Subject: Variable frequency drive for 2.2 kW pumps and fans

We build control cabinets for water works and air handling. We need a drive that sets the speed of three-phase pump and fan motors of 2.2 kW, which draw up to 5.5 A. We would take 50,000 a year.

The supply is three-phase, 380 to 480 V, 50/60 Hz, behind the 16 A gG fuses already in our cabinets. The motors run at full load day and night in cabinet air of up to 40 °C, and many sites stand right beside their transformer. Some supplies are not earthed. There the electrician must be able to part the interference suppression from earth without opening the drive.

Cabinet space is short: at most 80 mm wide, 220 mm high and 180 mm deep from the mounting plate, and no more than 1.5 kg. The drive hangs on a 35 x 7.5 mm top-hat rail (EN 60715) and comes off by hand, or it is fixed to a plate with M4 screws. Mains and motor wires are 2.5 mm² with ferrules and come from below. There are up to 20 signal wires of 0.5 mm² and one alarm contact that may switch 230 V. For setting up, we plug in a keypad with an ordinary RJ45 patch cord.

The drive must be IP20, safe to IEC 61800-5-1, and quiet enough for IEC 61800-3, category C3. The covers an installer opens should come off by hand. Whatever wears out must be changeable on site with a small screwdriver, while the drive stays on its rail or plate.

This is a middle-priced product: it must be sound, but nobody pays for extras. Your plant makes industrial electronics and has its own moulding and press shops, so tools are no obstacle at this volume. Hand wiring is the bottleneck, so please allow no more than ten wire runs laid by hand in each drive.

# The design

**1. What the brief comes down to**

- Voltage: mains of 480 V can run 10% high, so the DC link sees 528 × 1.41 = 747 V.
- Current: I estimate 9.6 A from the mains at full load, inside the 16 A fuses, and rate the output at 6.2 A for the 5.5 A motors.
- Heat: I estimate 85 W of losses, 65 W of it in the power semiconductors.
- Space: width is the tight dimension and depth the generous one. Hand wiring is rationed.

**2. The power board stands on edge**

The mains filter, DC link, inverter and auxiliary supply need a board about 122 x 160 mm. Laid parallel to the wall, it would be 122 mm wide against a limit of 80. I stand it along the left wall, parts facing inward, so that its 122 mm use the depth. From left to right come the board, the 12 mm power module, the heat sink's 8 mm base and its 38 mm fins. All this fits in a body 70 mm wide.

**3. Air is driven up one duct**

The sink is 118 mm long and has eleven gaps, so its fins offer about 11 × 2 × 38 × 118 = 0.099 m².

- Still air at 5 W/m²K and a 50 K rise would remove only 0.099 × 5 × 50 = 25 W. For 65 W the sink would have to be 2.6 times as long, about 310 mm, and the drive would weigh about 1.9 kg. Both break the limits.
- With a 60 mm fan above the fins I estimate 0.4 K/W, so the sink reaches 40 + 65 × 0.4 = 66 °C. At an estimated 25 m³/h, 85 W warm the air by about 11 K.

Air enters through a grille below the fins, whose gaps are 4.1 to 4.5 mm wide, and leaves through the roof. Slots in the front floor feed a side stream past the link capacitors.

**4. The heat sink is the frame**

The sink is the stiffest piece, and the module must bear flat on it. The back plate is therefore screwed to its rear and a moulded chassis to its front, with two M4 screws each. The chassis closes the air duct and carries the boards on posts. The housing carries neither sink nor boards, so it can simply snap on from the front.

**5. Terminals stand on boards, not on wires**

Six wires from the terminals to the power board would raise the hand-laid runs from eight to fourteen. Instead, each row of three terminals stands on a small board whose three fingers are soldered through the power board.

The rows are stepped, mains in front and motor behind, and shifted 15 mm sideways. Each motor screw then lies at least 5 mm from the line of the nearest mains wire, and a screwdriver passes between or beside the wires. The rising clamps take up to 4 mm². At 9.6 A the 3.9 x 1 mm brass tongue carries 2.5 A/mm² and its 2.4 x 1 mm tail 4 A/mm².

**6. Two capacitors in series hold the link**

One 450 V can would fail at 747 V; two in series stand 900 V if they share it evenly. With one can 20% low and the other 20% high, the smaller takes 747 × 1.2 / 2 = 448 V, so their matching and balancing resistors must be settled before release. With 470 µF each the cans form 235 µF and store ½ × 235 µF × 747² = 66 J. A 120 ohm PTC disc, rated for 140 J a pulse, limits the charging current to 747 / 120 = 6.2 A until a relay bridges it.

I leave out a mains choke to save mass and room. On strong mains this overloads the link capacitors, a miss that is still open in the check.

**7. Suppression that unscrews from earth**

A common-mode choke of three times seven turns, X capacitors and earthed Y capacitors hold back the noise. With 0.3 mH and 150 nF the corner lies at 1 / (2π√LC) = 24 kHz.

Two screws, reached through holes in the left wall, join the varistors and Y capacitors to earth. Each runs in an earthed nut, and its pin enters a bronze fork 8 mm behind the board. Unscrewed, the pin leaves the fork after 1.7 mm and the thread leaves the nut after 10.5 mm, so earth is the last contact to break.

**8. Signals in front, mains behind**

Twenty signal poles at 3.5 mm pitch need 70 mm, and the control board is 60 mm wide. I use two tiers of eleven. The alarm contact has its own terminal, with 8.3 mm from face to face between its nearest pin and the signal pins, before the solder pads. The transformer's core, which counts as live, stands close behind this board. A 0.5 mm polycarbonate sheet reaches at least 9.5 mm past the core on every side.

**9. Rail foot and wall flanges**

Two fixed hooks go over the rail's upper lip and a sprung slider catches the lower one. At 1.3 kg, with the centre of mass taken 80 mm out, the hooks share about 13 N × 80 / 33 = 32 N. The slider moves 4 mm against a catch of 2.2 mm. Its spring (about 1 N/mm, pressed 6 mm when fitted) gives 6 N closed and 10 N open. Keyholes and open slots in the flanges take M4 screws.

**10. The roof lifts off with the fan**

The fan's bearings wear, so it clips under the top cover. The roof's two rear corners belong to the back plate, so the cover rises past the wall screws. The fan's lead has a hanging loop, long enough to pull its plug with the cover held above the body.

**Making, at 50,000 a year**

- Housing, covers and shield: injection-moulded PC-ABS V0, tough enough for snaps. Slides form the side windows.
- Back plate, slider, chassis, bobbin and choke base: moulded PBT-GF30 V0, for stiffness near heat.
- Heat sink: extruded 6063, sawn; the module's seat is faced, and the M4 holes are tapped. The inner fins taper from 1.7 to 1.3 mm.
- Earth plate and earth clamps: stamped steel. Terminal contacts: stamped brass. Forks: stamped bronze.
- Wire clamps: sintered steel, drilled and tapped. Earthing screws: cold-headed, threads rolled.
- Choke and transformer: pressed and fired ferrite, wound with copper wire.
- Bought: power module, fan with plugged lead, capacitors, varistors, relays, connectors and standard screws.

**Assembly**

1. Screw chassis and earth plate to the sink.
2. Grease the sink, put silicone in the capacitor saddles, slide the power board on from the left and screw the module down through two holes in the board.
3. Fit the back plate with its slider and spring, then plug in and screw on the control board.
4. Snap on housing and shield; fit the two earthing screws.
5. Clip the fan into the top cover, plug it in and snap the cover down.
6. Fit the front covers and labels.

**Check against the brief**

- Width 80: met, 70 mm. Height 220: met, 200 mm. Depth 180: met, 161 mm on a plate and about 164 mm on the rail.
- Mass 1.5 kg: met by estimate, 1.3 kg; to be weighed.
- Supply, 16 A fuses and 5.5 A motor: met by rating, 9.6 A in and 6.2 A out; to be tested.
- Full load day and night at 40 °C: **missed beside a transformer**. Each link capacitor then carries an estimated 7.4 to 8.7 A, and such a can is good for about 5 A. A thermistor derates the drive. These sites need an external 3 mH mains choke, which brings the current to about 4.1 A; would you fit one there? The miss stays open until you answer, and we must work out how strong a mains the drive bears without it. Sink temperature and capacitor life need a heat run.
- Unearthed supplies: met, two screws from outside. They need access to the left side.
- Rail, M4 screws, 2.5 mm² wires and RJ45 cord: met by size, with a 35.3 mm recess, 5 mm slots, 4 mm² clamps and an 8P8C jack; the cord plugs in with the panel cover off. Taking the drive off the rail by hand, at about 10 N on the slider, is to be tried. Alarm contact: its relay is rated 6 A, but the distances for 230 V, solder pads included, have yet to be worked out. Signal wires: met, 22 poles.
- IP20 and IEC 61800-5-1: to be tested. Screwdriver and wire holes at the power terminals are 5 mm.
- IEC 61800-3, C3: to be tested; the filter is only calculated.
- Covers by hand: to be tested; I estimate 10 to 26 N.
- Wearing parts: **missed in part**. The fan comes out with a small blade if both sides can be reached. The roof's front latches are pressed in through side windows, so a drive with close neighbours must come off first. I took this for a roof without screws, but the brief rules it out: before release, screws reached from the front or from above must replace the roof's latches and clips, which the model still has. Their seats have yet to be worked out: between the fan and the back plate only 5.5 mm are free, where a boss like those under the boards takes 6.6 mm, and no screw that can be touched may come near the upper link capacitor, which is live. The link capacitors age too, and they are soldered in, so they can't be changed on site. Plug-in capacitors would cost room and money; would you accept changing the whole drive when they are worn out? We need your answer before release.
- Ten hand-laid wires: met, eight (two to the fan, six from the transformer).
- Middle price: not costed; parts and labour must be priced before release.

design.py (build123d, millimetres) builds the pieces and their assembly, and ends with product, the parts list, where each made piece names the folder of its shop programs. Its other words: bodies: what moves as one, the first standing still; joins: how the copies of a body hold; joints: a tree, each at 0 in the pose drawn; after: joints that move first; holds_by: the pair that keeps a setting, or hand, or load; lifts_off: kept on by its weight, or free to be pulled out; stops: copies that meet at the end of a range; followers: pushed along until they touch; springs: their two ends; order: each copy with the way it comes from, and how far; show: about six seconds of the product at work; stands: false if it is held, hung or bolted down; mounted: what a wall, door or bench holds; comes_out: pulls right out; in_place: wound, tied or threaded where it sits; limbs: a latch, tab or flap that bends as part of its piece; yearly: how many are made in a year; spec: the ratings, loads, sizes and flows of such a product; turn: leaves its place by turning; drives: what moves each axis; tools: tool points with their payload; harnesses: wires and cables with their ends, holds and runs, cut to length. Part 1 of 4:

FILE: design.py
"""Variable frequency drive: 2.2 kW, three-phase 380 to 480 V, IP20, for a wall or a DIN rail.

The wall is the plane y = 0. The heat sink is the backbone: the back plate is screwed to its rear,
the chassis to its front and the power module to its left, and the housing snaps over all of them.
"""

import math

from build123d import *


# Ratings
MAINS_VOLTS, INPUT_AMPS, OUTPUT_AMPS = 400, 9.6, 6.2
FAN_AMPS, WINDING_AMPS, SECONDARY_AMPS = 0.1, 0.1, 0.75  # rms in the fan, in each live winding of the transformer, and in its safe one

# Main sizes
WIDTH, DEPTH, HEIGHT = 70, 161, 200
HALF = WIDTH / 2
BOTTOM, TOP = 10, 179  # the body, without its flanges
STEP_Y, STEP_Z = -104, 24  # the step under the front
FACE_RADIUS = 250  # bow of the front
WALL, RIB = 2, 1.4
DRAFT, LONG_DRAFT = 1, 0.5
SHUT_OFF = 3  # lean of the edges at which the halves of a mould shut on each other
PLAY, CLEARANCE = 0.2, 0.5  # between faces that fit, and between those that only pass
BARB, COVER_BARB = 0.6, 0.8  # how far the short snap arms hold, and the other snap arms
LAND, RAMP = 0.6, 3  # flat and lead-in of a barb
ROOT, CORNER = 0.5, 1  # radii at the foot of a rib and between two walls

# Housing
REAR_WALL = 1.5  # the side walls at their rear edge; they thicken with the draft
BAY_Y = -141  # floor of the panel bay
ROOM_Y = BAY_Y + WALL
MOUTH_Y, SEAM_Z = -137, 61.3  # rear and upper edge of the terminal cover's opening
CHEEK_Z, CHEEK_BEVEL, CHEEK_RADIUS = 82, 7, 5
SILL_Z, SILL_RISE, SILL_HALF, SILL_WALL = 73.1, 1.8, 32, 3
HORN_Y, HORN_Z = -157.5, 171.6  # the side walls run on beside the brow
WING_Y, WING_SWEEP, WAIST, CREASE_RADIUS, CREASE_SLOPE = -157, 8, 24, 125, 35
BAND_STEP_X = 30  # the band's hollow steps back behind the creases
FLOOR_Z, FLOOR_GAP = 12, 0.3  # the gap to the deck lets the rear snaps pass their barbs
LINE_ZS, LINE_END_Y, LINE_WIDTH, LINE_DEPTH = [56 + 36.5 * k for k in range(4)], -77, 1, 0.25
RAIL_NOTCH = 41
PRY_Y, PRY_SIZE, PRY_RADIUS = -18, (6, 2.5), 1.5
WINDOW_Y, WINDOW_SIZE, TOP_WINDOW_Z, SHIELD_WINDOW_Z = -130, (3, 8), 170.5, 44
REAR_WINDOW_YS, REAR_WINDOW_ZS, REAR_WINDOW_HEIGHT = (-6.5, -3.5), (25, 95), 10
DOVETAIL_ZS, DOVETAIL_WIDTHS, DOVETAIL_DEPTH, DOVETAIL_LEAD = (60, 174.5), (2.4, 4.4), 3, 8  # keep the side walls from spreading, far enough from the snaps to let those spring
RELEASE_SLOT = (0.6, 6)  # lets a blade in behind each rear snap
LINK_Y, LINK_ZS, LINK_HOLE, LINK_TIP = -95, (49.5, 70.5), 8.5, 6.5  # earthing screws of varistors and filter
LABEL_Y, LABEL_Z, LABEL_SIZE, LABEL_CORNER, FOIL = -100, 132.5, (42, 84), 1, 0.1
VENT_PITCH, VENT_SIZE = 5, (3.2, 7)
VENT_ROWS = [(STEP_Z, -128.5, -25, 11), (STEP_Z, -108.5, -25, 3), (FLOOR_Z, -98.2, -25, 4), (FLOOR_Z, -81.7, -20, 10)]  # floor, y, first x, count
DRIVER_HOLE, WIRE_HOLE, WIRE_MOUTH, COLLAR = 5, 5, 10.2, 7.8  # at each power terminal; collars keep a finger 5.5 from live metal
NOSE_Y = -110  # the step stands forward over the motor terminals

# Back plate
PLATE_HALF, PLATE_Y = HALF - REAR_WALL - PLAY, -7
WEB_Y = PLATE_Y + WALL
KEYHOLE_X, KEYHOLE_Z, KEYHOLE, KEY_SLOT, KEY_RISE, KEY_DRAFT = 25, 188.5, 10, 5, 6, 3
FOOT_SLOT_Z, FOOT_EAR_Z = 4.5, 9.5
EAR_Y, EAR_Z, EAR_WALL, EAR_RADIUS, EAR_HOLE_Y, EAR_HOLE = -22, 182, 1.8, 3, -14.5, 9.5
POCKET_XS, POCKET_ZS = (15, 18.3), (189.5, 197.5)
DIP_WIDTH, DIP_DEPTH = 22, 2
CELL_XS, CELL_ZS, CELL_HEIGHT = ((4, 17.6), (19, 31.6)), [25 * k for k in range(1, 5)], 23.6  # ribbing behind
CELL_CORNER, CELL_BEVEL, HOOK_WALL = 0.75, 3, 3
RAIL_Z, RAIL_RECESS, RAIL_SLOT = 149.5, 35.3, 1.3  # DIN foot for the top-hat rail 35 x 7.5 with lips of 1, EN 60715
RAIL_LOW, RAIL_HIGH = RAIL_Z - RAIL_RECESS / 2, RAIL_Z + RAIL_RECESS / 2
RAIL_RELIEF = (3.5, 3.2)  # depth and height of the step that the rail's lower lip enters while the drive is hooked on
HOOK_X, HOOK_Y, HOOK_WIDTH, HOOK_REACH, HOOK_WINDOW = 21, -1, 12, 2.5, 4
GUIDE_HEIGHT, CLIP_RIB_X = 4, 15.5  # ribs for the power board's rear edge and the top cover
EAVE_X, EAVE_Y = 20, -11.2  # the roof's rear corners stay on the back plate, so that the top cover lifts past the wall screws
SPAR_X, SPAR_WALL, SPAR_HEIGHT = CELL_XS[1][1], 1.8, 9  # carry the flange and the hooks across the rail's recess

# Rail slider
CHANNEL_Y = -2.8
HEAD_WIDTH, HEAD_ZS, HEAD_RADIUS, STEM_WIDTH = 26.2, (185, 191), 1.5, 20.6
FOOT_ZS, SLIDER_TRAVEL = (118, 129), 4
CATCH_WIDTH, CATCH_REACH, CATCH_ROOT_Z, CATCH_Y, CATCH_LEAD = 12, 2.2, 125, -0.8, 45
SPRING_OUTER, SPRING_WIRE, SPRING_FITTED, SPRING_FREE, SPRING_COILS = 4, 0.5, 20, 26, 14
SPIGOT, SPIGOT_LENGTH, SPIGOT_TAPER = 2.8, 2.5, 5  # seats the spring on the slider
SPRING_Y, SPRING_Z = (CHANNEL_Y + PLATE_Y) / 2, FOOT_ZS[0] - SPRING_FITTED

# Top cover
ROOF_Z = TOP - WALL  # a level that lies within the falling roof from end to end
BROW_CORNER_Y, BROW_WALL = -159.5, 1.8
BROW_BACK_Y, KEEPER_X, KEEPER_Y = BROW_WALL - DEPTH, 5, -158.4  # the ribs that the panel's catch hooks behind
BROW_Z, BROW_ARCH, BROW_EDGE = 173.7, 2.3, 0.8
NOTCH_WIDTH, NOTCH_Z = 6, 175.4
GRILLE_RINGS, GRILLE_SPOKES = ((17.5, 22), (24, 28.5)), 8
DISH_RADII, DISH_DEPTH, DISH_WALL, DISH_SLOTS, DISH_SLOT = (9.5, 14.5), 4.5, 1.6, 20, (4, 1.9)
ROOF_HOLES, ROOF_HOLE = [(-12, -124.5), (12, -124.5)], 2.5
ROOF_SLOT_AT, ROOF_SLOT, LEAD_WINDOW_AT, LEAD_WINDOW = (-27.5, -114), (5, 4), (4, -110.5), (1.5, 5)
LEAD, LEAD_Z, LEAD_GRIP, LEAD_LIP = 2.5, 174.7, 2.3, 0.7  # the fan's sleeved lead under the roof, the width of the clip that grips it, and the reach of that clip's lip
LEAD_X = LEAD_WINDOW_AT[0] + (LEAD_WINDOW[0] - LEAD_GRIP) / 2
HANGER_Y, HANGER_LENGTH, HANGER_SEAT, HANGER_MOUTH = -85, 3, 2.6, 2.1  # keeps the lead up in its duct; the jaws strip from the mould
FENCE_Y, FENCE_RADIUS, FENCE_ANGLE, FENCE_Z = -122, 7, 120, 167  # turns the lead down, away from the control board's edge
LATCH_ARM, LATCH_ROOT, LATCH_LAND = 12, 8, 1
CLIP_LEAN, CLIP_WIDTH, CLIP_OFFSET, CLIP_RELEASE = 0.15, 5, 26, 35
ROOF_RIB, STOP_HEIGHT = 1.2, 2.5
PRY_BEVEL = (2, 1.1)  # under the roof's edge at each pry notch: width, height
JOIST_X, JOIST_YS, JOIST_HEIGHT, JOIST_SPAN, JOIST_ENDS = 20, (-82, -102), 1.6, 48, (-128, -77)  # ribs under the roof

# Panel cover
PANEL_HALF, PANEL_FOOT_HALF, PANEL_SIDE_RADIUS = 34.8, 30.4, 1050
PANEL_ZS, PANEL_FOOT_RISE, PANEL_WALL, PANEL_EDGE = (74.2, 172.7), 1.7, 1.8, 1.5
COVE_X, COVE_Y, COVE_Z, COVE_RADIUS, COVE_DRAFT = 24.5, -148.5, 107, 6, 3
NAIL_SCOOP, THUMB_SCOOP = (7, 0.7), (18, 0.9)  # under the release notch and over the thumb dish: width, depth
LAMP_ZS, LAMP_HOLE, LAMP_RECESS = (90.5, 84.5), 3.6, 0.5
LUG_X, LUG_WIDTH, PIVOT_Y, PIVOT_Z, PANEL_SWING = 18, 6, -153, 72.8, 12
TONGUE_WIDTH, TONGUE_ROOT_Y, TONGUE_RAMP, TONGUE_BARB, SLIT, SLIT_DEPTH = 14, -145, 5.5, 1.1, 1, 2.5
TONGUE_RIB_X, TONGUE_RIB_HEIGHTS = 9.2, (3, 10)  # a rib on each side of the catch stiffens its root
BAY_KEY_X, BAY_KEY_ZS, BAY_KEY_HEIGHT = 32.7, (160, 166), 3.5  # centre the cover's top on the bay's floor
GATE_AT, GATE_POCKET = (25, 170.6), (7.5, 5, 0.6)  # the gate on its rear rim, and the pocket in the bay's floor that clears the vestige
TONGUE_STOP_Y, TONGUE_STOP_ZS = -156.8, (164, 169.1)  # rib that limits the catch's travel
GUIDE_SEAT_Y, GUIDE_COLLAR, GUIDE_TAIL = -155, (5.2, 1.2), 3  # light guides
GUIDE_BOSS, GUIDE_WAIST, GUIDE_ROOT = 5.6, 0.5, 0.4  # their twin boss and its radii
LAMPS = [(0, z) for z in LAMP_ZS]

# Terminal cover and front shield
COVER_TOP, COVER_WALL, COVER_TRAVEL = SEAM_Z - PLAY, 2.7, 36.5
THUMB_Z, THUMB_RADIUS, THUMB_DEPTH = 63.5, 11.5, 1.3
SIGN_Z, SIGN_SIDE, SIGN_HEIGHT, SIGN_CORNER = 27, 14.5, 13.6, 0.6
DETENT_WIDTH, DETENT_HEAD, DETENT_YS, DETENT_ROOT_Z, DETENT_BITE = 12, 22, (-156, -154.4), 49, 1.4
LEDGE_Z, DETENT_LAND, DETENT_SLOPE, INNER_WAIST = SEAM_Z + WALL, 0.5, 35, 23.5
LEDGE_Y, DETENT_WINDOW = DETENT_YS[0] - PLAY, DETENT_HEAD + 1  # edge and width of the band's window
GATE_LAND = (4, 1.2)  # a flat under the cover's lower edge, on which its gate is cut
SHIELD_Y, SHIELD_ARM, SHIELD_TIP = -134, 1.2, 0.3  # its rear face, its snap arms and their bevel
TRACK_XS, TRACK_YS, TRACK_ZS, TRACK_LEAD = (29.5, 31.1, 32.7), (-139.2, -141.2), (25, 60.5), 0.8  # rails of the cover and their lead-in

# Heat sink, module and fan
SINK_X, SINK_TIP_X, SINK_BASE, SINK_WIDTH, SINK_ZS = -16, 30, 8, 66, (16, 134)
FINS, FIN_PITCH, FIN_ROOT, FIN_TIP, FIN_RADIUS = 12, 5.8, 1.7, 1.3, 1.2
SINK_Y, SINK_Z = PLATE_Y - SINK_WIDTH / 2, 80  # middle of the module's seat
SINK_SCREW_X, REAR_SCREW_ZS, FRONT_SCREW_ZS = SINK_X + SINK_BASE / 2, (30, 100), (37, 104)
SINK_SCREW_DEPTH, SINK_DRILL_DEPTH, TAP_DRILL = 10, 12.5, 3.3
MODULE_SIZE, MODULE_LENGTH, MODULE_PITCH, MODULE_LUG, GREASE = (33.8, 44, 12), 62.8, 53, 2, 0.1
FAN_Y, FAN_Z, FAN_SIZE, FAN_HEIGHT, FAN_FLANGE, FAN_BORE = -42.5, 152, 60, 20, 3.5, 57  # 60 mm fan frame
FAN_PITCH, FAN_HOLE, FAN_HUB, FAN_BLADES = 50, 4.3, 26, 7
FAN_STRUT, LEAD_STRUT, FAN_STATOR, FAN_SHAFT, FAN_FIT = 2.5, 4.5, (21, 13), 3, 0.06
BLADE, BLADE_GAP, BLADE_TWIST = 1.4, 0.8, (0, 24, 40)
FAN_TOP, FAN_AXIS = FAN_Z + FAN_HEIGHT, Axis((0, FAN_Y, 0), (0, 0, 1))
CLIP_Z = FAN_TOP - FAN_FLANGE
FAN_CLIP, REAR_CLIP = ((FAN_SIZE + PLAY) / 2, FAN_Y - CLIP_OFFSET, CLIP_WIDTH), (CLIP_RIB_X + (RIB + PLAY) / 2, -9.6, GUIDE_HEIGHT)  # x, y, width

# Boards
BOARD, BOARD_CORNER, BOARD_HOLE, ACCESS_HOLE = 1.6, 1, 3.2, 9
POWER_X = SINK_X - GREASE - MODULE_SIZE[2]  # parts side of the power board
POWER_YS, POWER_ZS, POWER_FAN_NOTCH, POWER_STEP = (-130.2, -8.5), (15, 175), (-76, 148), (-100, 27)
POWER_SCREW_ZS = (26, 141)
POWER_RELIEFS = [(-127, (45, 62)), (-128, (101, 148.5))]  # its front edge clears the signal terminal's joints and the insulating sheet
SHEET, SHEET_XS, SHEET_ZS = 0.5, (-32, -2), (102, 147.5)  # insulation between the transformer and the control board
CONTROL_Y, CONTROL_HALF, CONTROL_ZS = -132, 30, (46, 174)  # parts side of the control board
CONTROL_SCREWS = [(3, 66), (26, 66), (26, 141), (26, 170)]
ROWS = [(-114, 33.5), (-86, BOTTOM + WIRE_MOUTH)]  # mains and motor terminals: face of the board, height of the screws
ROW_EDGES, ROW_END_X, ROW_SCREW_X, ROW_RIB = (-4.5, 17), CONTROL_HALF, CONTROL_SCREWS[-1][0], 12.5
ROW_XS = (-7.5, 7.5)  # middles of the blocks: the motor screws lie between and beside the mains wires
ROW_PROP_Z = 4  # a cross rib behind the end of the mains block
ROW_SCREWS = [(ROWS[0][0], ROWS[0][1] + ROW_RIB), ROWS[1]]
FINGERS, FINGER_WIDTH, FINGER_LENGTH, FINGER_SLOT = (-1, 7, 15), 3, BOARD + 1, (2, 4)  # soldered through the power board

# Chassis and earth plate
DECK_Y = PLATE_Y - SINK_WIDTH
DECK_FRONT, POWER_SCREW_Y = DECK_Y - WALL, DECK_Y - WALL / 2
DECK_XS, DECK_TOP, SHELF_WALL = (POWER_X, 32.3), 175, 2.6
INLET, FAN_SHELF = (FLOOR_Z, PLATE_Y - PLAY), (FAN_Z - PLAY - SHELF_WALL, PLATE_Y - GUIDE_HEIGHT - PLAY)  # underside and rear edge
POST, POST_CORE, PILOT, PILOT_DEPTH = 6.6, 3.8, 2.4, 9  # for 2.9 mm thread-forming screws
POSTS = [(at, CONTROL_Y + BOARD) for at in CONTROL_SCREWS] + [((ROW_SCREW_X, z), y + BOARD) for y, z in ROW_SCREWS]
FLANK_XS, FLANK_STEPS = (25.3, 26.7), (26, 39, 53)  # the stepped wall that ties the posts together
TOWER_XS, TOWER_WIDTH = (-0.7, 14), 14  # under the post in the middle
GUSSET_LENGTH, GUSSET_HEIGHT, GUSSET_XS = 40, 13, (30.3, 32.1)
SADDLE_XS, SADDLE_HEIGHT, SADDLE_WALL = (-4, 10), 12, 1.6
CAN_ROOM, CAN_VENT = (31.4, 52.5), 16  # takes the largest can, 31 x 52; a window lies before its vent
BREATHER_XS, BREATHER_ZS = ((-17, -5.6), (-2.4, 8.4), (11.6, 21.4)), (134, 148.4)  # draw air round the capacitors
LEAD_NOTCH = 8  # way of the fan's leads
EARTH_SHEET, EARTH_STRIP_XS, EARTH_FOOT_ZS, EARTH_EDGE = 1.5, (-17, -2), (0, 13.5), 6
EARTH_SHOULDER_Z = 28  # the steel between the two terminals conducts like 4 mm2 of copper
EARTH_XS, EARTH_Z = (-13.8, 13.8), 6  # protective earth terminals
EARTH_NUT_XS = (*EARTH_XS, 0)  # the middle thread takes the cable clamp plate
EARTH_CLAMP, EARTH_CLAMP_BEND, EARTH_CLAMP_HOLE = (15.2, 8, 6.5), 0.6, 4.2  # a saddle: width, length and legs
CLAMP_SHEET, CLAMP_LEG = 1.2, 6  # its thickness and the width of its legs
EARTH_WINDOW_XS = (EARTH_EDGE, EARTH_XS[1] - EARTH_EDGE)  # for its inner leg
EARTH_POST_AT, EARTH_POST = (-89.5, 61), 16  # the standoff that earths the power board: place (y, z) and length
EARTH_ARM_X, EARTH_ARM_Y = POWER_X + EARTH_POST - EARTH_SHEET, EARTH_POST_AT[0] - EARTH_EDGE
EARTH_ARM_ZS = (EARTH_POST_AT[1] - EARTH_EDGE, EARTH_POST_AT[1] + EARTH_EDGE)
EARTH_END_X, EARTH_CORNER, EARTH_TOE, EARTH_RELIEF = EARTH_XS[1] + EARTH_EDGE, 1, 5.5, (3.5, 2.5)
EARTH_SLEEVE = (8, 4.3, WALL)  # outside, bore, length

# Earthing links of the varistors and the filter
LINKS = [(LINK_Y, z) for z in LINK_ZS]
LINK_GAP, LINK_REACH, LINK_TURNS = 8, 11, (25, 5)  # from the earthed nut to the live fork, from the screw to the fork's leg, and the way of each leg
LINK_SHEET, LINK_BEND = 0.8, 2.4
FORK_WIDTH, FORK_YS, FORK_SLOT, FORK_ROOT_Y = 4.5, (-2, 8), 2.1, 6.5  # the screw's pin spreads each tine by 0.1, at about 10 N
SIDE_NUT, SIDE_SPIGOT = (6, 2), (4.2, 1.4)  # soldered to the power board's outer face: diameter and height
SIDE_MOUTH = (3.2, 0.5)  # the nut's mouth has no thread, so that the screw's neck goes into it
SIDE_NECK, SIDE_THREAD, SIDE_PIN, SIDE_POINT = (2.68, 1), 11.7, (2.3, 2), (1, 20)  # diameters and lengths; the point's length and slope
SIDE_WASHER = (5.5, 2.75, 0.7)  # DIN 6905 for M3, captive on the screw's neck

# Fasteners
M3, M4, CLEAR_M4 = 3, 4, 4.5
HEAD_M3, HEAD_M4 = (5.6, 2.4), (8, 3.1)  # pan heads, ISO 7045
WAVE_M4 = (9, 4.3, 0.5)  # wave washer, DIN 137, drawn flat
SPRING_WASHER = (7.6, 4.1, 0.9)  # DIN 127 for M4
POST_WASHER, BUTTON_HEAD, BUTTON_SOCKET = (6.2, 3.1, 0.8), (5.7, 1.65), (2, 1)  # DIN 127 and ISO 7380 for M3
TAPPING, TAPPING_HEAD, TAPPING_POINT, POINT_ANGLE = 2.9, (5.5, 2.4), 2.3, 26  # thread-forming screws
CLINCH_M3, CLINCH_M4, CLINCH_SHANK, NUT_M4 = 4.2, 5.4, 0.9, (7.9, 2)  # holes of the clinched standoff and nuts; the nuts' shank and body

# Power terminals
POLE_PITCH = 10
POLES = [-POLE_PITCH, 0, POLE_PITCH]
BLOCK_LENGTH, BLOCK_YS, BLOCK_FLOOR, BLOCK_HEIGHT, BLOCK_HOLE, FUNNEL = 30, (-5, 8.5), 1, 19, 4.8, 30
PEG, PEGS = 2, [(-POLE_PITCH / 2, 2.6), (POLE_PITCH / 2, 2.6)]  # take the screwdriver's torque and the wires' pull into the board
CAGE, CAGE_WINDOW, CAGE_FLOOR, CAGE_CORNER = (7.2, 5.6, 8.9), (4.2, 4.6), 1.7, 0.3  # rising clamp for 4 mm2
WIRE_ROOM, TERMINAL_SCREW = 3.4, 8  # opening of the clamp, and length of its M3 screw: shut, the clamp stays 1.8 under the head
BLOCK_SEAT = BLOCK_FLOOR + CAGE_FLOOR + WIRE_ROOM
WIRE_HEIGHT = BLOCK_SEAT - WIRE_ROOM / 2
CONTACT_SHEET, CONTACT_WIDTH, CONTACT_YS, CONTACT_LEG, CONTACT_TAIL, CONTACT_LEG_Y = 1, 3.9, (-3.9, 3), 6, 2.4, 6
CONTACT_HOLE, CONTACT_CORNER = CONTACT_TAIL + 2 * PLAY, 0.5  # once soldered, the contacts hold their block down on the board

# Choke and transformer
RING, RING_EDGE = (25, 15, 10), 0.8  # ferrite ring: outside, bore, height
CHOKE_BUILD, CHOKE_WEBS, CHOKE_BASE, CHOKE_WIRE, CHOKE_PIN_RADIUS = 1.7, (45, 165, 285), (28, 1.6), 1.5, 11.5
CHOKE_ROOT = RIB / 2  # radius at the foot of the webs and the guard
CHOKE_GUARD, GUARD_ANGLES = (14.6, 15.9), (-120, -30)  # wall between the winding and the earthed parts below it: radii and ends
E_CORE, E_LEG, E_WINDOW, AIR_GAP = (10, 20, 5.6), 5.6, (7.2, 14.4), 0.5  # E 20/10/6, IEC 63093-8
BOBBIN_BORE, BOBBIN_WALL, BOBBIN_FLANGE, BOBBIN_LENGTH, BOBBIN_AXIS, BOBBIN_PIN = 5.8, 0.9, 13.8, 14, 8.4, 0.64
BOBBIN_ROOT, LEG_BEVEL = BOBBIN_WALL / 2, 0.3  # radius in the bobbin's corners, and the bevel with which the core's middle leg clears it
PIN_RAIL, PIN_DEPTH, WIRE_SLOT = (3.4, 19, 3), 2.2, (1.2, 1.2)
SLOT_SPREAD, LEAD_GATE = 2 / 3, 3  # the slots' pitch against the pins', and the notch of the flying leads
PIN_NOTCH = (0.6, 0.15)  # length and depth of the two notches that anchor a moulded-in post
BOBBIN_FOOT = BOBBIN_AXIS - BOBBIN_FLANGE / 2
COIL_SIZES = (7.6, 8.6, 8.8, 11.6, 12.1, 12.4, 13.4, 13.6)  # over the tube, half the primary, tape, secondary, auxiliary, tape, the other half and the wrap
COIL_CORNER, PRIMARY_WIRE, SECONDARY_WIRE, TRIPLE_COVER = BOBBIN_ROOT + BOBBIN_WALL, 0.2, 0.5, 0.1
PRIMARY_TURNS, AUXILIARY_TURNS, SECONDARY_TURNS, FLYBACK_HZ, CHOKE_TURNS = 168, 18, 29, 75000, 7

# Parts on the power board: size, places (y, z), leads
TAIL, LEAD_WIRE, HEAVY_WIRE, CASE_CORNER = 3, 0.8, 1, 0.5  # length of a lead under its part, its wire, and the edge of a case
MODULE_GRID, MODULE_CORNER = 3.2, 3
MODULE_PINS = {"L1": (-4, 4), "L2": (-4, 2), "L3": (-4, 6), "P": (-2, 6), "P1": (0, 6), "N": (4, 6), "T1": (-4, 0), "T2": (-3, 0),  # bridge, link, thermistor
               "U": (4, -1), "HU": (4, -2), "V": (4, 3), "HV": (4, 2), "W": (4, -5), "HW": (4, -6),  # outputs and upper gates
               "EU": (-4, -4), "LU": (-4, -3), "EV": (-4, -2), "LV": (-4, -1), "EW": (-4, -6), "LW": (-4, -5)}  # lower emitters and gates
MODULE_LEADS = [(MODULE_GRID * u, MODULE_GRID * v) for u, v in MODULE_PINS.values()]
LINK_CAP, LINK_CAPS, LINK_CAP_LEADS = (30, 50), [(-92, 125), (-92, 157.5)], [(0, -5), (0, 5)]
CAN_LEAD, CAN_GROOVE_Z, CAN_GROOVE = 1.7, 4, (1.2, 0.7)  # the rolled groove: radius and depth
BEAD_WIDTH, BEAD_ZS = 13, (6, 13)  # adhesive between the two cans, and in their outer saddle
RELAY, RELAY_AT, RELAY_LEADS = (12.7, 29, 15.7), (-85.5, 95), [(u, v) for v in (-12.5, 7.5, 12.5) for u in (-3.75, 3.75)]
RESISTOR, RESISTOR_LIFT, RESISTOR_AT, RESISTOR_LEADS = (15, 7), 1.5, (-60, 118.5), [(2.5, -11.5), (-2.5, -11.5)]  # a disc, lying flat
SNUBBER, SNUBBER_AT, SNUBBER_LEADS = (18, 5, 11), (-25, 115), [(-7.5, 0), (7.5, 0)]
X_CAP, X_CAPS, X_CAP_LEADS = (18, 6, 12), [(-112.5, 55.5 + 7 * k) for k in range(3)], [(-7.5, 0), (7.5, 0)]
Y_CAP, Y_CAP_AT, Y_CAP_LEADS = (16, 5), (-108.5, 76), [(-5, 0), (5, 0)]  # the largest Y1 disc of its value
RETURN_CAP, RETURN_CAP_AT, RETURN_CAP_LEADS = (26.5, 17, 8.5), (-54, 36), [(-11.25, -10.5), (11.25, -10.5)]  # from the link to earth, lying flat
VARISTOR, VARISTORS, VARISTOR_LEADS = (12, 5.5), [(-92 - 7 * k, 33.9) for k in range(3)] + [(-106, 46.2)], [(0, -3.75), (0, 3.75)]
CHOKE_AT, CHOKE_SPLAY = (-107.5, 95.5), 50  # a wire ends on each side of a web
CHOKE_LEADS = [(CHOKE_PIN_RADIUS * math.cos(a), CHOKE_PIN_RADIUS * math.sin(a)) for web in CHOKE_WEBS for a in map(math.radians, (web - CHOKE_SPLAY / 2, web + CHOKE_SPLAY / 2))]
TRANSFORMER_AT, TRANSFORMER_LEADS = (-118.5, 124), [(u, v) for u in (-8, 8) for v in (-7.5, -2.5, 2.5, 7.5)]
FLYING_AT, FLYING_LEADS = (-125, 144), [(-1.5, 0), (1.5, 0)]  # ends of the safe winding, 10 from the core
HEADER_AT, HEADER_PITCH, HEADER_PINS, HEADER_AXIS, SOCKET_HEIGHT = (-117.7, 155.5), 2.54, 5, 2.8, 8.5
HEADER_PIN, HEADER_REACH, SOCKET_HOLE = 0.6, 6, 0.64
HEADER_LEADS = [(u * HEADER_PITCH / 2, (k - (HEADER_PINS - 1) / 2) * HEADER_PITCH) for u in (-1, 1) for k in range(HEADER_PINS)]
HEADER_SIGNALS = ["GND", "GND", "+24V", "FAN", "INHIBIT", "+3V3", "LINK_TX", "GND", "LINK_RX", "+3V3"]
FAN_PLUG_AT, FAN_PLUG_PITCH = (-118, 169.5), 2.5  # JST XH header at the board's upper edge, where fingers reach it
LINK_FEET = [(LINK_Y - LINK_REACH * math.sin(a), z + LINK_REACH * math.cos(a)) for z, a in zip(LINK_ZS, map(math.radians, LINK_TURNS))]

# Parts on the control board: size, places (x, z), leads
SIGNAL_AT, SIGNAL_PITCH, SIGNAL_POLES, SIGNAL_TIER = (-10, 53.6), 3.5, 11, (7.2, 10)
SIGNAL_LEADS = [((k - (SIGNAL_POLES - 1) / 2) * SIGNAL_PITCH, v * SIGNAL_TIER[0] / 2) for v in (-1, 1) for k in range(SIGNAL_POLES)]
OUTPUT, OUTPUT_AT, OUTPUT_LEADS = (15, 8, 11), (21.7, 50.4), [(-5, 0), (0, 0), (5, 0)]
SIGNAL_SCREW, OUTPUT_SCREW, SCREW_RECESS, SIGNAL_PIN = 2.8, 3.8, 1.5, 0.9
SIGNAL_ENTRY, OUTPUT_ENTRY = (2.4, 5, 4), (3, 6, 5)  # wire entries: bore, depth, place under the top
SIGNAL_RELAY, SIGNAL_RELAY_AT, SIGNAL_RELAY_LEADS = (15, 28, 5), (13, 86), [(6, v) for v in (-12.5, -7.5, -2.5, 9, 12.8)]
JACK, JACK_AT, JACK_MOUTH = (16, 16, 13), (6, 141), (11.9, 6.9)  # 8P8C, IEC 60603-7
JACK_DEPTH, JACK_LATCH, JACK_POLES, JACK_PITCH, JACK_ROW, JACK_PIN = 11, (6.2, 3), 8, 1.27, 3, 0.6
JACK_LEADS = [((k - (JACK_POLES - 1) / 2) * JACK_PITCH, JACK_ROW + 2 * JACK_PITCH * (k % 2)) for k in range(JACK_POLES)]
LAMP, LAMP_DOME, LAMP_RIM, LAMP_WIRE, LAMP_TAIL = (3, 5.2), 1.4, (3.8, 1), 0.5, 4
SOCKET_AT, LAMP_LEADS = (POWER_X + HEADER_AXIS, HEADER_AT[1]), [(-1.25, 0), (1.25, 0)]

# Wiring
FAN_WIRE_PITCH, FAN_RUNS = 1, (38.6, 80)  # free lengths: from the fan to the roof's clip, and the service loop
LOOP_X, LOOP_Z, LOOP_RADIUS = -1, 154, 9.5  # the bend at the foot of that loop
FLYING_PAIR, FLYING_DAB_AT, FLYING_RUNS = 2, (-127.8, 132), (11, 19)  # the safe winding's leads: across the pair, their dab of silicone on the core, and their free lengths
LEAD_OUTS = [("Primary start", "DRAIN", 0, 6, 3.9), ("Auxiliary start", "AUX", 3, 8, 4),
             ("Auxiliary finish", "MINUS", 3, 7, 2.2), ("Primary finish", "FEED", 5, 5, 3.4)]  # ends of the live windings: net, layer, post and free length
WRAP_DROP = 0.5  # their wraps lie close under the pin rail, clear of the board

# Lead holes of the boards: places, leads, drill
POWER_LEADS = {
    "Power module": ([(SINK_Y, SINK_Z)], MODULE_LEADS, 1), "Link capacitor": (LINK_CAPS, LINK_CAP_LEADS, 2), "Snubber capacitor": ([SNUBBER_AT], SNUBBER_LEADS, 1),
    "Precharge relay": ([RELAY_AT], RELAY_LEADS, 1.3), "Precharge resistor": ([RESISTOR_AT], RESISTOR_LEADS, 1),
    "X capacitor": (X_CAPS, X_CAP_LEADS, 1), "Y capacitor": ([Y_CAP_AT], Y_CAP_LEADS, 1), "Varistor": (VARISTORS, VARISTOR_LEADS, 1),
    "Link Y capacitor": ([RETURN_CAP_AT], RETURN_CAP_LEADS, 1), "Link contact": (LINK_FEET, [(0, 0)], CONTACT_HOLE),
    "Side nut": (LINKS, [(0, 0)], SIDE_SPIGOT[0] + PLAY), "Earth post": ([EARTH_POST_AT], [(0, 0)], BOARD_HOLE),
    "Choke winding": ([CHOKE_AT], CHOKE_LEADS, 1.8), "Bobbin pin": ([TRANSFORMER_AT], TRANSFORMER_LEADS, 1), "Secondary winding": ([FLYING_AT], FLYING_LEADS, 0.8),
    "Board header": ([HEADER_AT], HEADER_LEADS, 1)}
CONTROL_LEADS = {
    "Signal terminal": ([SIGNAL_AT], SIGNAL_LEADS, 1.2), "Relay terminal": ([OUTPUT_AT], OUTPUT_LEADS, 1.3), "Signal relay": ([SIGNAL_RELAY_AT], SIGNAL_RELAY_LEADS, 1),
    "Keypad jack": ([JACK_AT], JACK_LEADS, 0.9), "Board socket": ([SOCKET_AT], HEADER_LEADS, 1),
    "Power LED": (LAMPS[:1], LAMP_LEADS, 0.8), "Fault LED": (LAMPS[1:], LAMP_LEADS, 0.8)}

CUT, KEEP = Mode.SUBTRACT, Mode.INTERSECT
SIDES = (-1, 1)


def front(y):
    """The plane at y that looks forward; its coordinates are x and z."""
    return Plane.XZ.offset(-y)


def side(x):
    """The plane at x that looks to the right; its coordinates are y and z."""
    return Plane.YZ.offset(x)


def level(z):
    """The plane at z that looks up; its coordinates are x and y."""
    return Plane.XY.offset(z)


def roof(depth=0):
    """The plane of the roof, or one at a depth under it: it falls toward the front by the housing's draft."""
    return level(TOP).rotated((LONG_DRAFT, 0, 0)).offset(-depth)


def span(middle, size):
    return middle - size / 2, middle + size / 2


def flip(hand, pair):
    return hand * pair[0], hand * pair[1]


def lean(length, angle=LONG_DRAFT):
    return length * math.tan(math.radians(angle))


def inside(y):
    """Half the width between the housing's side walls."""
    return HALF - REAR_WALL - lean(-y)


def patch(plane, us, vs, radius=0):
    """Sketch of a rectangle between two pairs of limits."""
    with BuildSketch(plane) as sketch:
        with Locations((sum(us) / 2, sum(vs) / 2)):
            Rectangle(abs(us[1] - us[0]), abs(vs[1] - vs[0]))
        if radius:
            fillet(sketch.vertices(), radius)
    return sketch.sketch


def figure(plane, *corners):
    """Sketch of a polygon."""
    with BuildSketch(plane) as sketch:
        Polygon(*corners, align=None)
    return sketch.sketch


def discs(plane, diameter, places=((0, 0),)):
    """Sketch of like circles."""
    with BuildSketch(plane) as sketch:
        with Locations(*places):
            Circle(diameter / 2)
    return sketch.sketch


def squares(plane, size, places=((0, 0),)):
    """Sketch of like squares."""
    with BuildSketch(plane) as sketch:
        with Locations(*places):
            Rectangle(size, size)
    return sketch.sketch


def arched(plane, crown, *corners):
    """Sketch of a symmetric outline: the corners of its right half, and an arc from the last one through the crown."""
    left = [(-u, v) for u, v in corners]
    with BuildSketch(plane) as sketch:
        with BuildLine():
            Polyline(*left[::-1], *corners)
            ThreePointArc(corners[-1], (0, crown), left[-1])
        make_face()
    return sketch.sketch


def keyhole(plane, at, diameter):
    """Sketch of a pear-shaped keyhole for an M4 screw."""
    with BuildSketch(plane) as sketch:
        with Locations(at):
            Circle(diameter / 2)
        with Locations((at[0], at[1] + KEY_RISE / 2)):
            SlotCenterToCenter(KEY_RISE, KEY_SLOT, rotation=90)
        neck = at[1] + math.sqrt(diameter**2 - KEY_SLOT**2) / 2
        fillet(sketch.vertices().filter_by_position(Axis.Y, neck - 0.01, neck + 0.01), KEY_SLOT / 2)
    return sketch.sketch


def open_slot(plane, u):
    """Sketch of a screw slot in the lower edge."""
    with BuildSketch(plane) as sketch:
        with Locations((u, 0)):
            SlotCenterToCenter(2 * FOOT_SLOT_Z, KEY_SLOT, rotation=90)
    return sketch.sketch


def drafted(sketch, amount, angle, mode=Mode.ADD):
    """Extrudes a sketch with draft; at a positive angle it narrows as it goes."""
    solids = []
    for face in sketch.faces():
        way = face.normal_at() * math.copysign(1, amount)
        with BuildPart() as prism:
            extrude(face, abs(amount), dir=way)
            draft([wall for wall in prism.faces() if abs(wall.normal_at().dot(way)) < 0.5], Plane(face.center(), z_dir=way), angle)
        solids.append(prism.part)
    add(solids, mode=mode)


def creases(shape, way):
    """The edges at which two faces meet at an angle: outside (1) or inside (-1) corners."""
    met, found = {}, ShapeList()
    for face in shape.faces():
        for edge in face.edges():
            normal = face.normal_at(edge @ 0.5)
            if way * normal.cross(met.setdefault(edge, normal)).dot(edge % 0.5) > 0.5:
                found.append(edge)
    return found


def ridges(shape):
    return creases(shape, 1)


def hollows(shape):
    return creases(shape, -1)


def lying(edges, plane):
    """Those of the edges that lie in a plane."""
    return ShapeList(edge for edge in edges if all(plane.contains(edge @ t, 0.01) for t in (0, 0.5, 1)))


def scoop(z, way, size):
    """What a finger scoop takes off an upper (1) or lower (-1) edge of the front, at 45 degrees."""
    width, depth = size
    radius = width**2 / (8 * depth) + depth / 2
    with BuildPart() as form:
        extrude(discs(Plane((0, -DEPTH, z), x_dir=(0, -1, way), z_dir=(0, 1, way)), 2 * radius, [(radius - depth, 0)]), WALL, both=True)
    return form.part


def bow(inset=0):
    """All that lies behind the bowed front."""
    corner = -DEPTH + inset + FACE_RADIUS - math.sqrt(FACE_RADIUS**2 - WIDTH**2)
    with BuildPart() as form:
        extrude(arched(level(0), -DEPTH + inset, (WIDTH, WALL), (WIDTH, corner)), HEIGHT)
    return form.part


def wings():
    """What the two curved creases take off the lower front."""
    depth = DEPTH + WING_Y + 1
    with BuildPart() as form:
        for hand in SIDES:
            with Locations(Location((hand * HALF, WING_Y, STEP_Z), (90, hand * WING_SWEEP, 0))):
                with Locations((hand * (WAIST + CREASE_RADIUS - HALF), 0)):
                    Cone(CREASE_RADIUS, CREASE_RADIUS + lean(depth, CREASE_SLOPE), depth, rotation=(0, 0, 90), align=(Align.CENTER, Align.CENTER, Align.MIN))
    return form.part


def band_room():
    """The hollow of the band under the panel bay."""
    half, top = inside(ROOM_Y) - PLAY, SILL_Z - SILL_WALL
    with BuildPart() as room:
        drafted(arched(front(ROOM_Y + CORNER), top, (half, LEDGE_Z), (half, top + SILL_RISE)), DEPTH + ROOM_Y + CORNER, LONG_DRAFT)
        add(bow(WALL), mode=KEEP)
        for hand in SIDES:
            drafted(patch(front(WING_Y + WALL), flip(hand, (BAND_STEP_X, WIDTH)), (0, HEIGHT)), 3 * WALL, -CREASE_SLOPE, mode=CUT)
        fillet(room.edges().filter_by_position(Axis.Y, -DEPTH, BAY_Y), ROOT)
    return room.part


def floor_inside(step_y=STEP_Y):
    """Corners (y, z) of the stepped floor's inner face, from front to rear."""
    wall_y, rear_y = step_y + WALL, DECK_FRONT - FLOOR_GAP
    return [(y, floor + WALL - lean(y - start)) for floor, start, ys in ((STEP_Z, SHIELD_Y, (SHIELD_Y, wall_y)), (FLOOR_Z, STEP_Y + WALL, (wall_y, rear_y))) for y in ys]


def nose_xs(wall):
    """Limits across the room of the motor terminals, grown by a wall."""
    return span(ROW_XS[1], BLOCK_LENGTH + 2 * (CLEARANCE + wall))


def poles(row):
    """Places (x, z) of the screws of the mains (0) or motor (1) terminals."""
    return [(ROW_XS[row] + x, ROWS[row][1]) for x in POLES]


def dovetails(play):
    """Sketch of the keys on both sides of the back plate: each widens outward through the housing's wall."""
    neck, head = [width / 2 + play for width in DOVETAIL_WIDTHS]
    flank = [(PLATE_HALF - CORNER, neck), (inside(0) + ROOT, neck), (HALF, head)]
    with BuildSketch(front(0)) as sketch:
        with Locations(*[(0, z) for z in DOVETAIL_ZS]):
            Polygon(*[(x, -half) for x, half in flank], *flank[::-1], align=None)
        mirror(about=Plane.YZ)
    return sketch.sketch

def make_housing():
    bay_half, bay_depth, band_z = inside(ROOM_Y), DEPTH + BAY_Y, SEAM_Z + lean(DEPTH + MOUTH_Y)
    with BuildPart() as housing:
        # Side walls, bay floor and band
        cheek = (CHEEK_BEVEL - DEPTH, CHEEK_Z - PLAY)
        with BuildSketch(side(0)) as profile:
            Polygon((0, BOTTOM), (STEP_Y, BOTTOM), (STEP_Y, STEP_Z), (MOUTH_Y, STEP_Z), (MOUTH_Y, SEAM_Z), (-DEPTH, band_z), (-DEPTH, CHEEK_Z - CHEEK_BEVEL),
                    cheek, (BAY_Y, CHEEK_Z), (BAY_Y, HORN_Z - PLAY), (HORN_Y, HORN_Z), (HORN_Y, TOP - lean(-HORN_Y)), (0, TOP), align=None)
            fillet(profile.vertices().sort_by_distance((*cheek, 0))[0], CHEEK_RADIUS)
            fillet(profile.vertices().filter_by_position(Axis.X, BAY_Y - PLAY, BAY_Y + PLAY), CORNER)
        extrude(amount=HALF, both=True)
        with BuildSketch() as room:
            Polygon((-inside(0), 0), (-bay_half, ROOM_Y), (bay_half, ROOM_Y), (inside(0), 0), align=None)
            fillet(room.vertices().group_by(Axis.Y)[0], CORNER)
        extrude(amount=HEIGHT, mode=CUT)
        with BuildPart(mode=CUT) as bay:
            drafted(arched(front(BAY_Y), SILL_Z, (HALF - 1, CHEEK_Z + 1), (SILL_HALF, SILL_Z + SILL_RISE)), bay_depth + 1, -LONG_DRAFT)
            fillet(lying(bay.edges(), front(BAY_Y)).sort_by(Axis.Z)[:-1], CORNER)  # behind the panel cover
        drafted(patch(front(BAY_Y), (-bay_half, bay_half), (HORN_Z - WALL, HEIGHT)), bay_depth, -LONG_DRAFT, mode=CUT)
        extrude(patch(roof(WALL), (-bay_half, bay_half), span(BAY_Y, 3 * WALL)), 2 * WALL, mode=CUT)
        add(bow(), mode=KEEP)
        add(wings(), mode=CUT)
        add(band_room(), mode=CUT)
        add(scoop(band_z, -1, THUMB_SCOOP), mode=CUT)
        # Seats of the panel's lugs and of the terminal cover's detent
        for hand in SIDES:
            with BuildSketch(side(hand * LUG_X)):
                SlotCenterPoint((PIVOT_Y, PANEL_ZS[0]), (PIVOT_Y, PIVOT_Z), PANEL_WALL + 2 * PLAY)
            extrude(amount=LUG_WIDTH / 2 + PLAY, both=True, mode=CUT)
        drafted(patch(front(LEDGE_Y), span(0, DETENT_WINDOW), span(LEDGE_Z, 3 * WALL)), LEDGE_Y - ROOM_Y, -SHUT_OFF, mode=CUT)
        # Openings of the keypad jack and the lamps
        drafted(patch(front(ROOM_Y), span(JACK_AT[0], JACK[0] + 1), span(JACK_AT[1], JACK[1] + 1)), WALL, DRAFT, mode=CUT)
        extrude(discs(front(ROOM_Y), LAMP_HOLE, LAMPS), WALL, mode=CUT)
        # Pocket behind the panel cover's gate, and keys that centre that cover
        drafted(patch(front(BAY_Y), *map(span, GATE_AT, GATE_POCKET), CORNER), -GATE_POCKET[2], 45, mode=CUT)
        for hand in SIDES:
            key = [(BAY_KEY_X, BAY_Y), (BAY_KEY_X - PLAY / 4, BAY_Y - WALL), (BAY_KEY_X - LAND, BAY_Y - BAY_KEY_HEIGHT), (BAY_KEY_X - RIB, BAY_Y - BAY_KEY_HEIGHT),
                   (BAY_KEY_X - RIB - PLAY, BAY_Y)]
            with BuildPart():
                extrude(figure(level(0), *[(hand * x, y) for x, y in key]), HEIGHT, both=True)
                drafted(patch(front(BAY_Y), span(0, WIDTH), BAY_KEY_ZS), BAY_KEY_HEIGHT, DRAFT, mode=KEEP)
        # Stepped floor with the motor terminals' nose, wire entries, screwdriver holes and vents
        extrude(figure(side(0), (DECK_FRONT - FLOOR_GAP, FLOOR_Z), (STEP_Y + PLAY, FLOOR_Z), (STEP_Y, STEP_Z), (SHIELD_Y, STEP_Z), *floor_inside()), inside(0), both=True)
        drafted(patch(level(STEP_Z), nose_xs(WALL), (NOSE_Y, STEP_Y + WALL)), FLOOR_Z - STEP_Z, LONG_DRAFT)
        with BuildPart(mode=CUT):
            _, _, corner, rear = floor_inside(NOSE_Y)
            extrude(figure(side(0), corner, rear, (rear[0], SEAM_Z), (corner[0], SEAM_Z)), HALF, both=True)
            drafted(patch(front(corner[0]), nose_xs(0), (0, SEAM_Z)), NOSE_Y - STEP_Y - 1, -DRAFT, mode=KEEP)
        corners = hollows(housing).filter_by_position(Axis.Y, SHIELD_Y + 1, DECK_FRONT - 1)
        fillet([edge for edge in corners - lying(corners, level(STEP_Z)) if edge.center().Z > FLOOR_Z + 1 and abs(edge.center().Y - STEP_Y) > CLEARANCE], CORNER)
        for row, ((y, z), floor) in enumerate(zip(ROWS, (STEP_Z, FLOOR_Z))):
            entries, mouth_z = [(x, y - WIRE_HEIGHT) for x, _ in poles(row)], z - WIRE_MOUTH
            drafted(discs(level(floor), COLLAR, entries), mouth_z - floor, DRAFT)
            drafted(discs(level(mouth_z), WIRE_HOLE, entries), floor + WALL - mouth_z, LONG_DRAFT, mode=CUT)
        extrude(discs(front(NOSE_Y + WALL), DRIVER_HOLE, poles(1)), WALL, mode=CUT)
        for floor, y, x, count in VENT_ROWS:
            with BuildSketch(level(floor), mode=Mode.PRIVATE) as vents:
                with Locations(*[(x + k * VENT_PITCH, y) for k in range(count)]):
                    RectangleRounded(*VENT_SIZE, CORNER)
            drafted(vents.sketch, WALL, DRAFT, mode=CUT)
        extrude(patch(level(FLOOR_Z), span(0, 2 * (EARTH_END_X + 1)), (DECK_FRONT, DECK_FRONT - EARTH_SHEET - FLOOR_GAP)), WALL, mode=CUT)
        # Rail notch, pry notch, snap windows and lines of both sides
        extrude(dovetails(PLAY), DOVETAIL_DEPTH + FLOOR_GAP, mode=CUT)
        extrude(patch(side(0), (WEB_Y, 0), span(RAIL_Z, RAIL_NOTCH)), HALF, both=True, mode=CUT)
        extrude(patch(side(0), span(PRY_Y, PRY_SIZE[0]), span(TOP, 2 * PRY_SIZE[1]), PRY_RADIUS), HALF, both=True, mode=CUT)
        for z in (TOP_WINDOW_Z, SHIELD_WINDOW_Z):
            extrude(patch(side(0), span(WINDOW_Y, WINDOW_SIZE[0]), span(z, WINDOW_SIZE[1])), HALF, both=True, mode=CUT)
        for z in REAR_WINDOW_ZS:
            extrude(patch(side(0), REAR_WINDOW_YS, span(z, REAR_WINDOW_HEIGHT), ROOT), HALF, both=True, mode=CUT)
        for hand in SIDES:
            for z in LINE_ZS:
                extrude(figure(front(PLATE_Y), (hand * HALF, z - LINE_WIDTH / 2), (hand * (HALF - LINE_DEPTH), z), (hand * HALF, z + LINE_WIDTH / 2)), PLATE_Y - LINE_END_Y, mode=CUT)
        # Label field and the drop-shaped holes of the earthing screws
        extrude(patch(side(-HALF), span(LABEL_Y, LABEL_SIZE[0] + 1), span(LABEL_Z, LABEL_SIZE[1] + 1), LABEL_CORNER + ROOT), 2 * FOIL, mode=CUT)
        radius = LINK_HOLE / 2
        rise = radius**2 / LINK_TIP
        reach = math.sqrt(radius**2 - rise**2)
        with BuildSketch(side(-HALF)):
            with Locations(*[(LINK_Y, z) for z in LINK_ZS]):
                Circle(radius)
                Polygon((-reach, rise), (reach, rise), (0, LINK_TIP), align=None)
        extrude(amount=2 * WALL, mode=CUT)
    return housing.part


def cell(*corners):
    """Sketch of a hollow behind the back plate."""
    with BuildSketch() as sketch:
        Polygon(*corners, align=None)
        fillet(sketch.vertices(), CELL_CORNER)
    return sketch.sketch


def back_cells():
    """Sketch of all that is cored out of the back plate."""
    rim, ear_x, stem_x, head_x = CELL_XS[1][1], HALF - EAR_WALL, STEM_WIDTH / 2 + WALL, POCKET_XS[0]
    (inner_x, outer_x), eye = span(KEYHOLE_X, KEY_SLOT + 2 * RIB), KEYHOLE / 2 + RIB
    low, high = CELL_ZS[0] - CELL_HEIGHT / 2, CELL_ZS[-1] + CELL_HEIGHT / 2
    neck_z, eye_x, eye_z, head_z = KEYHOLE_Z + KEY_RISE, KEYHOLE_X - eye, KEYHOLE_Z - eye, POCKET_ZS[0] - RIB
    # The field under the rail, and small cells round the keyholes and slots
    paired = [(xs, span(z, CELL_HEIGHT)) for xs in CELL_XS for z in CELL_ZS]
    paired += [((head_x, rim), (high + RIB, RAIL_LOW - RAIL_RELIEF[1] - RIB)),
               ((POCKET_XS[1] + ROOF_RIB, inner_x), (neck_z, HEIGHT - RIB)),
               (span(KEYHOLE_X, KEY_SLOT), (FOOT_SLOT_Z + KEY_SLOT / 2 + RIB, low - RIB))]
    single = [(span(0, 2 * (CELL_XS[0][0] - RIB)), (low, SPRING_Z - WALL)), ((-inner_x, inner_x), (WALL, low - RIB)),
              ((-rim, -outer_x), (neck_z, HEIGHT - WALL)), ((-rim, -outer_x), (WALL, low - RIB))]
    flange = [(stem_x, RAIL_HIGH + HOOK_WALL), (rim, RAIL_HIGH + HOOK_WALL), (rim, eye_z + CELL_BEVEL), (rim - CELL_BEVEL, eye_z), (eye_x + CELL_BEVEL, eye_z),
              (eye_x, eye_z + CELL_BEVEL), (eye_x, head_z), (head_x, head_z), (head_x, ROOF_Z), (stem_x, ROOF_Z)]
    with BuildSketch(front(0)) as cells:
        add([patch(Plane.XY, xs, zs, CELL_CORNER) for xs, zs in single])
        for hand in SIDES:
            add([patch(Plane.XY, flip(hand, xs), zs, CELL_CORNER) for xs, zs in paired])
            add(cell(*[(hand * x, z) for x, z in flange[::hand]]))
        # Behind the roots of the ears
        add(cell((outer_x, WALL), (ear_x, WALL), (ear_x, FOOT_EAR_Z - WALL), (rim, FOOT_EAR_Z), (rim, low - RIB), (outer_x, low - RIB)))
        add(cell((rim, KEYHOLE_Z - WALL), (ear_x, KEYHOLE_Z - WALL), (ear_x, HEIGHT - WALL), (outer_x, HEIGHT - WALL), (outer_x, neck_z), (rim, neck_z - CELL_BEVEL)))
    return cells.sketch
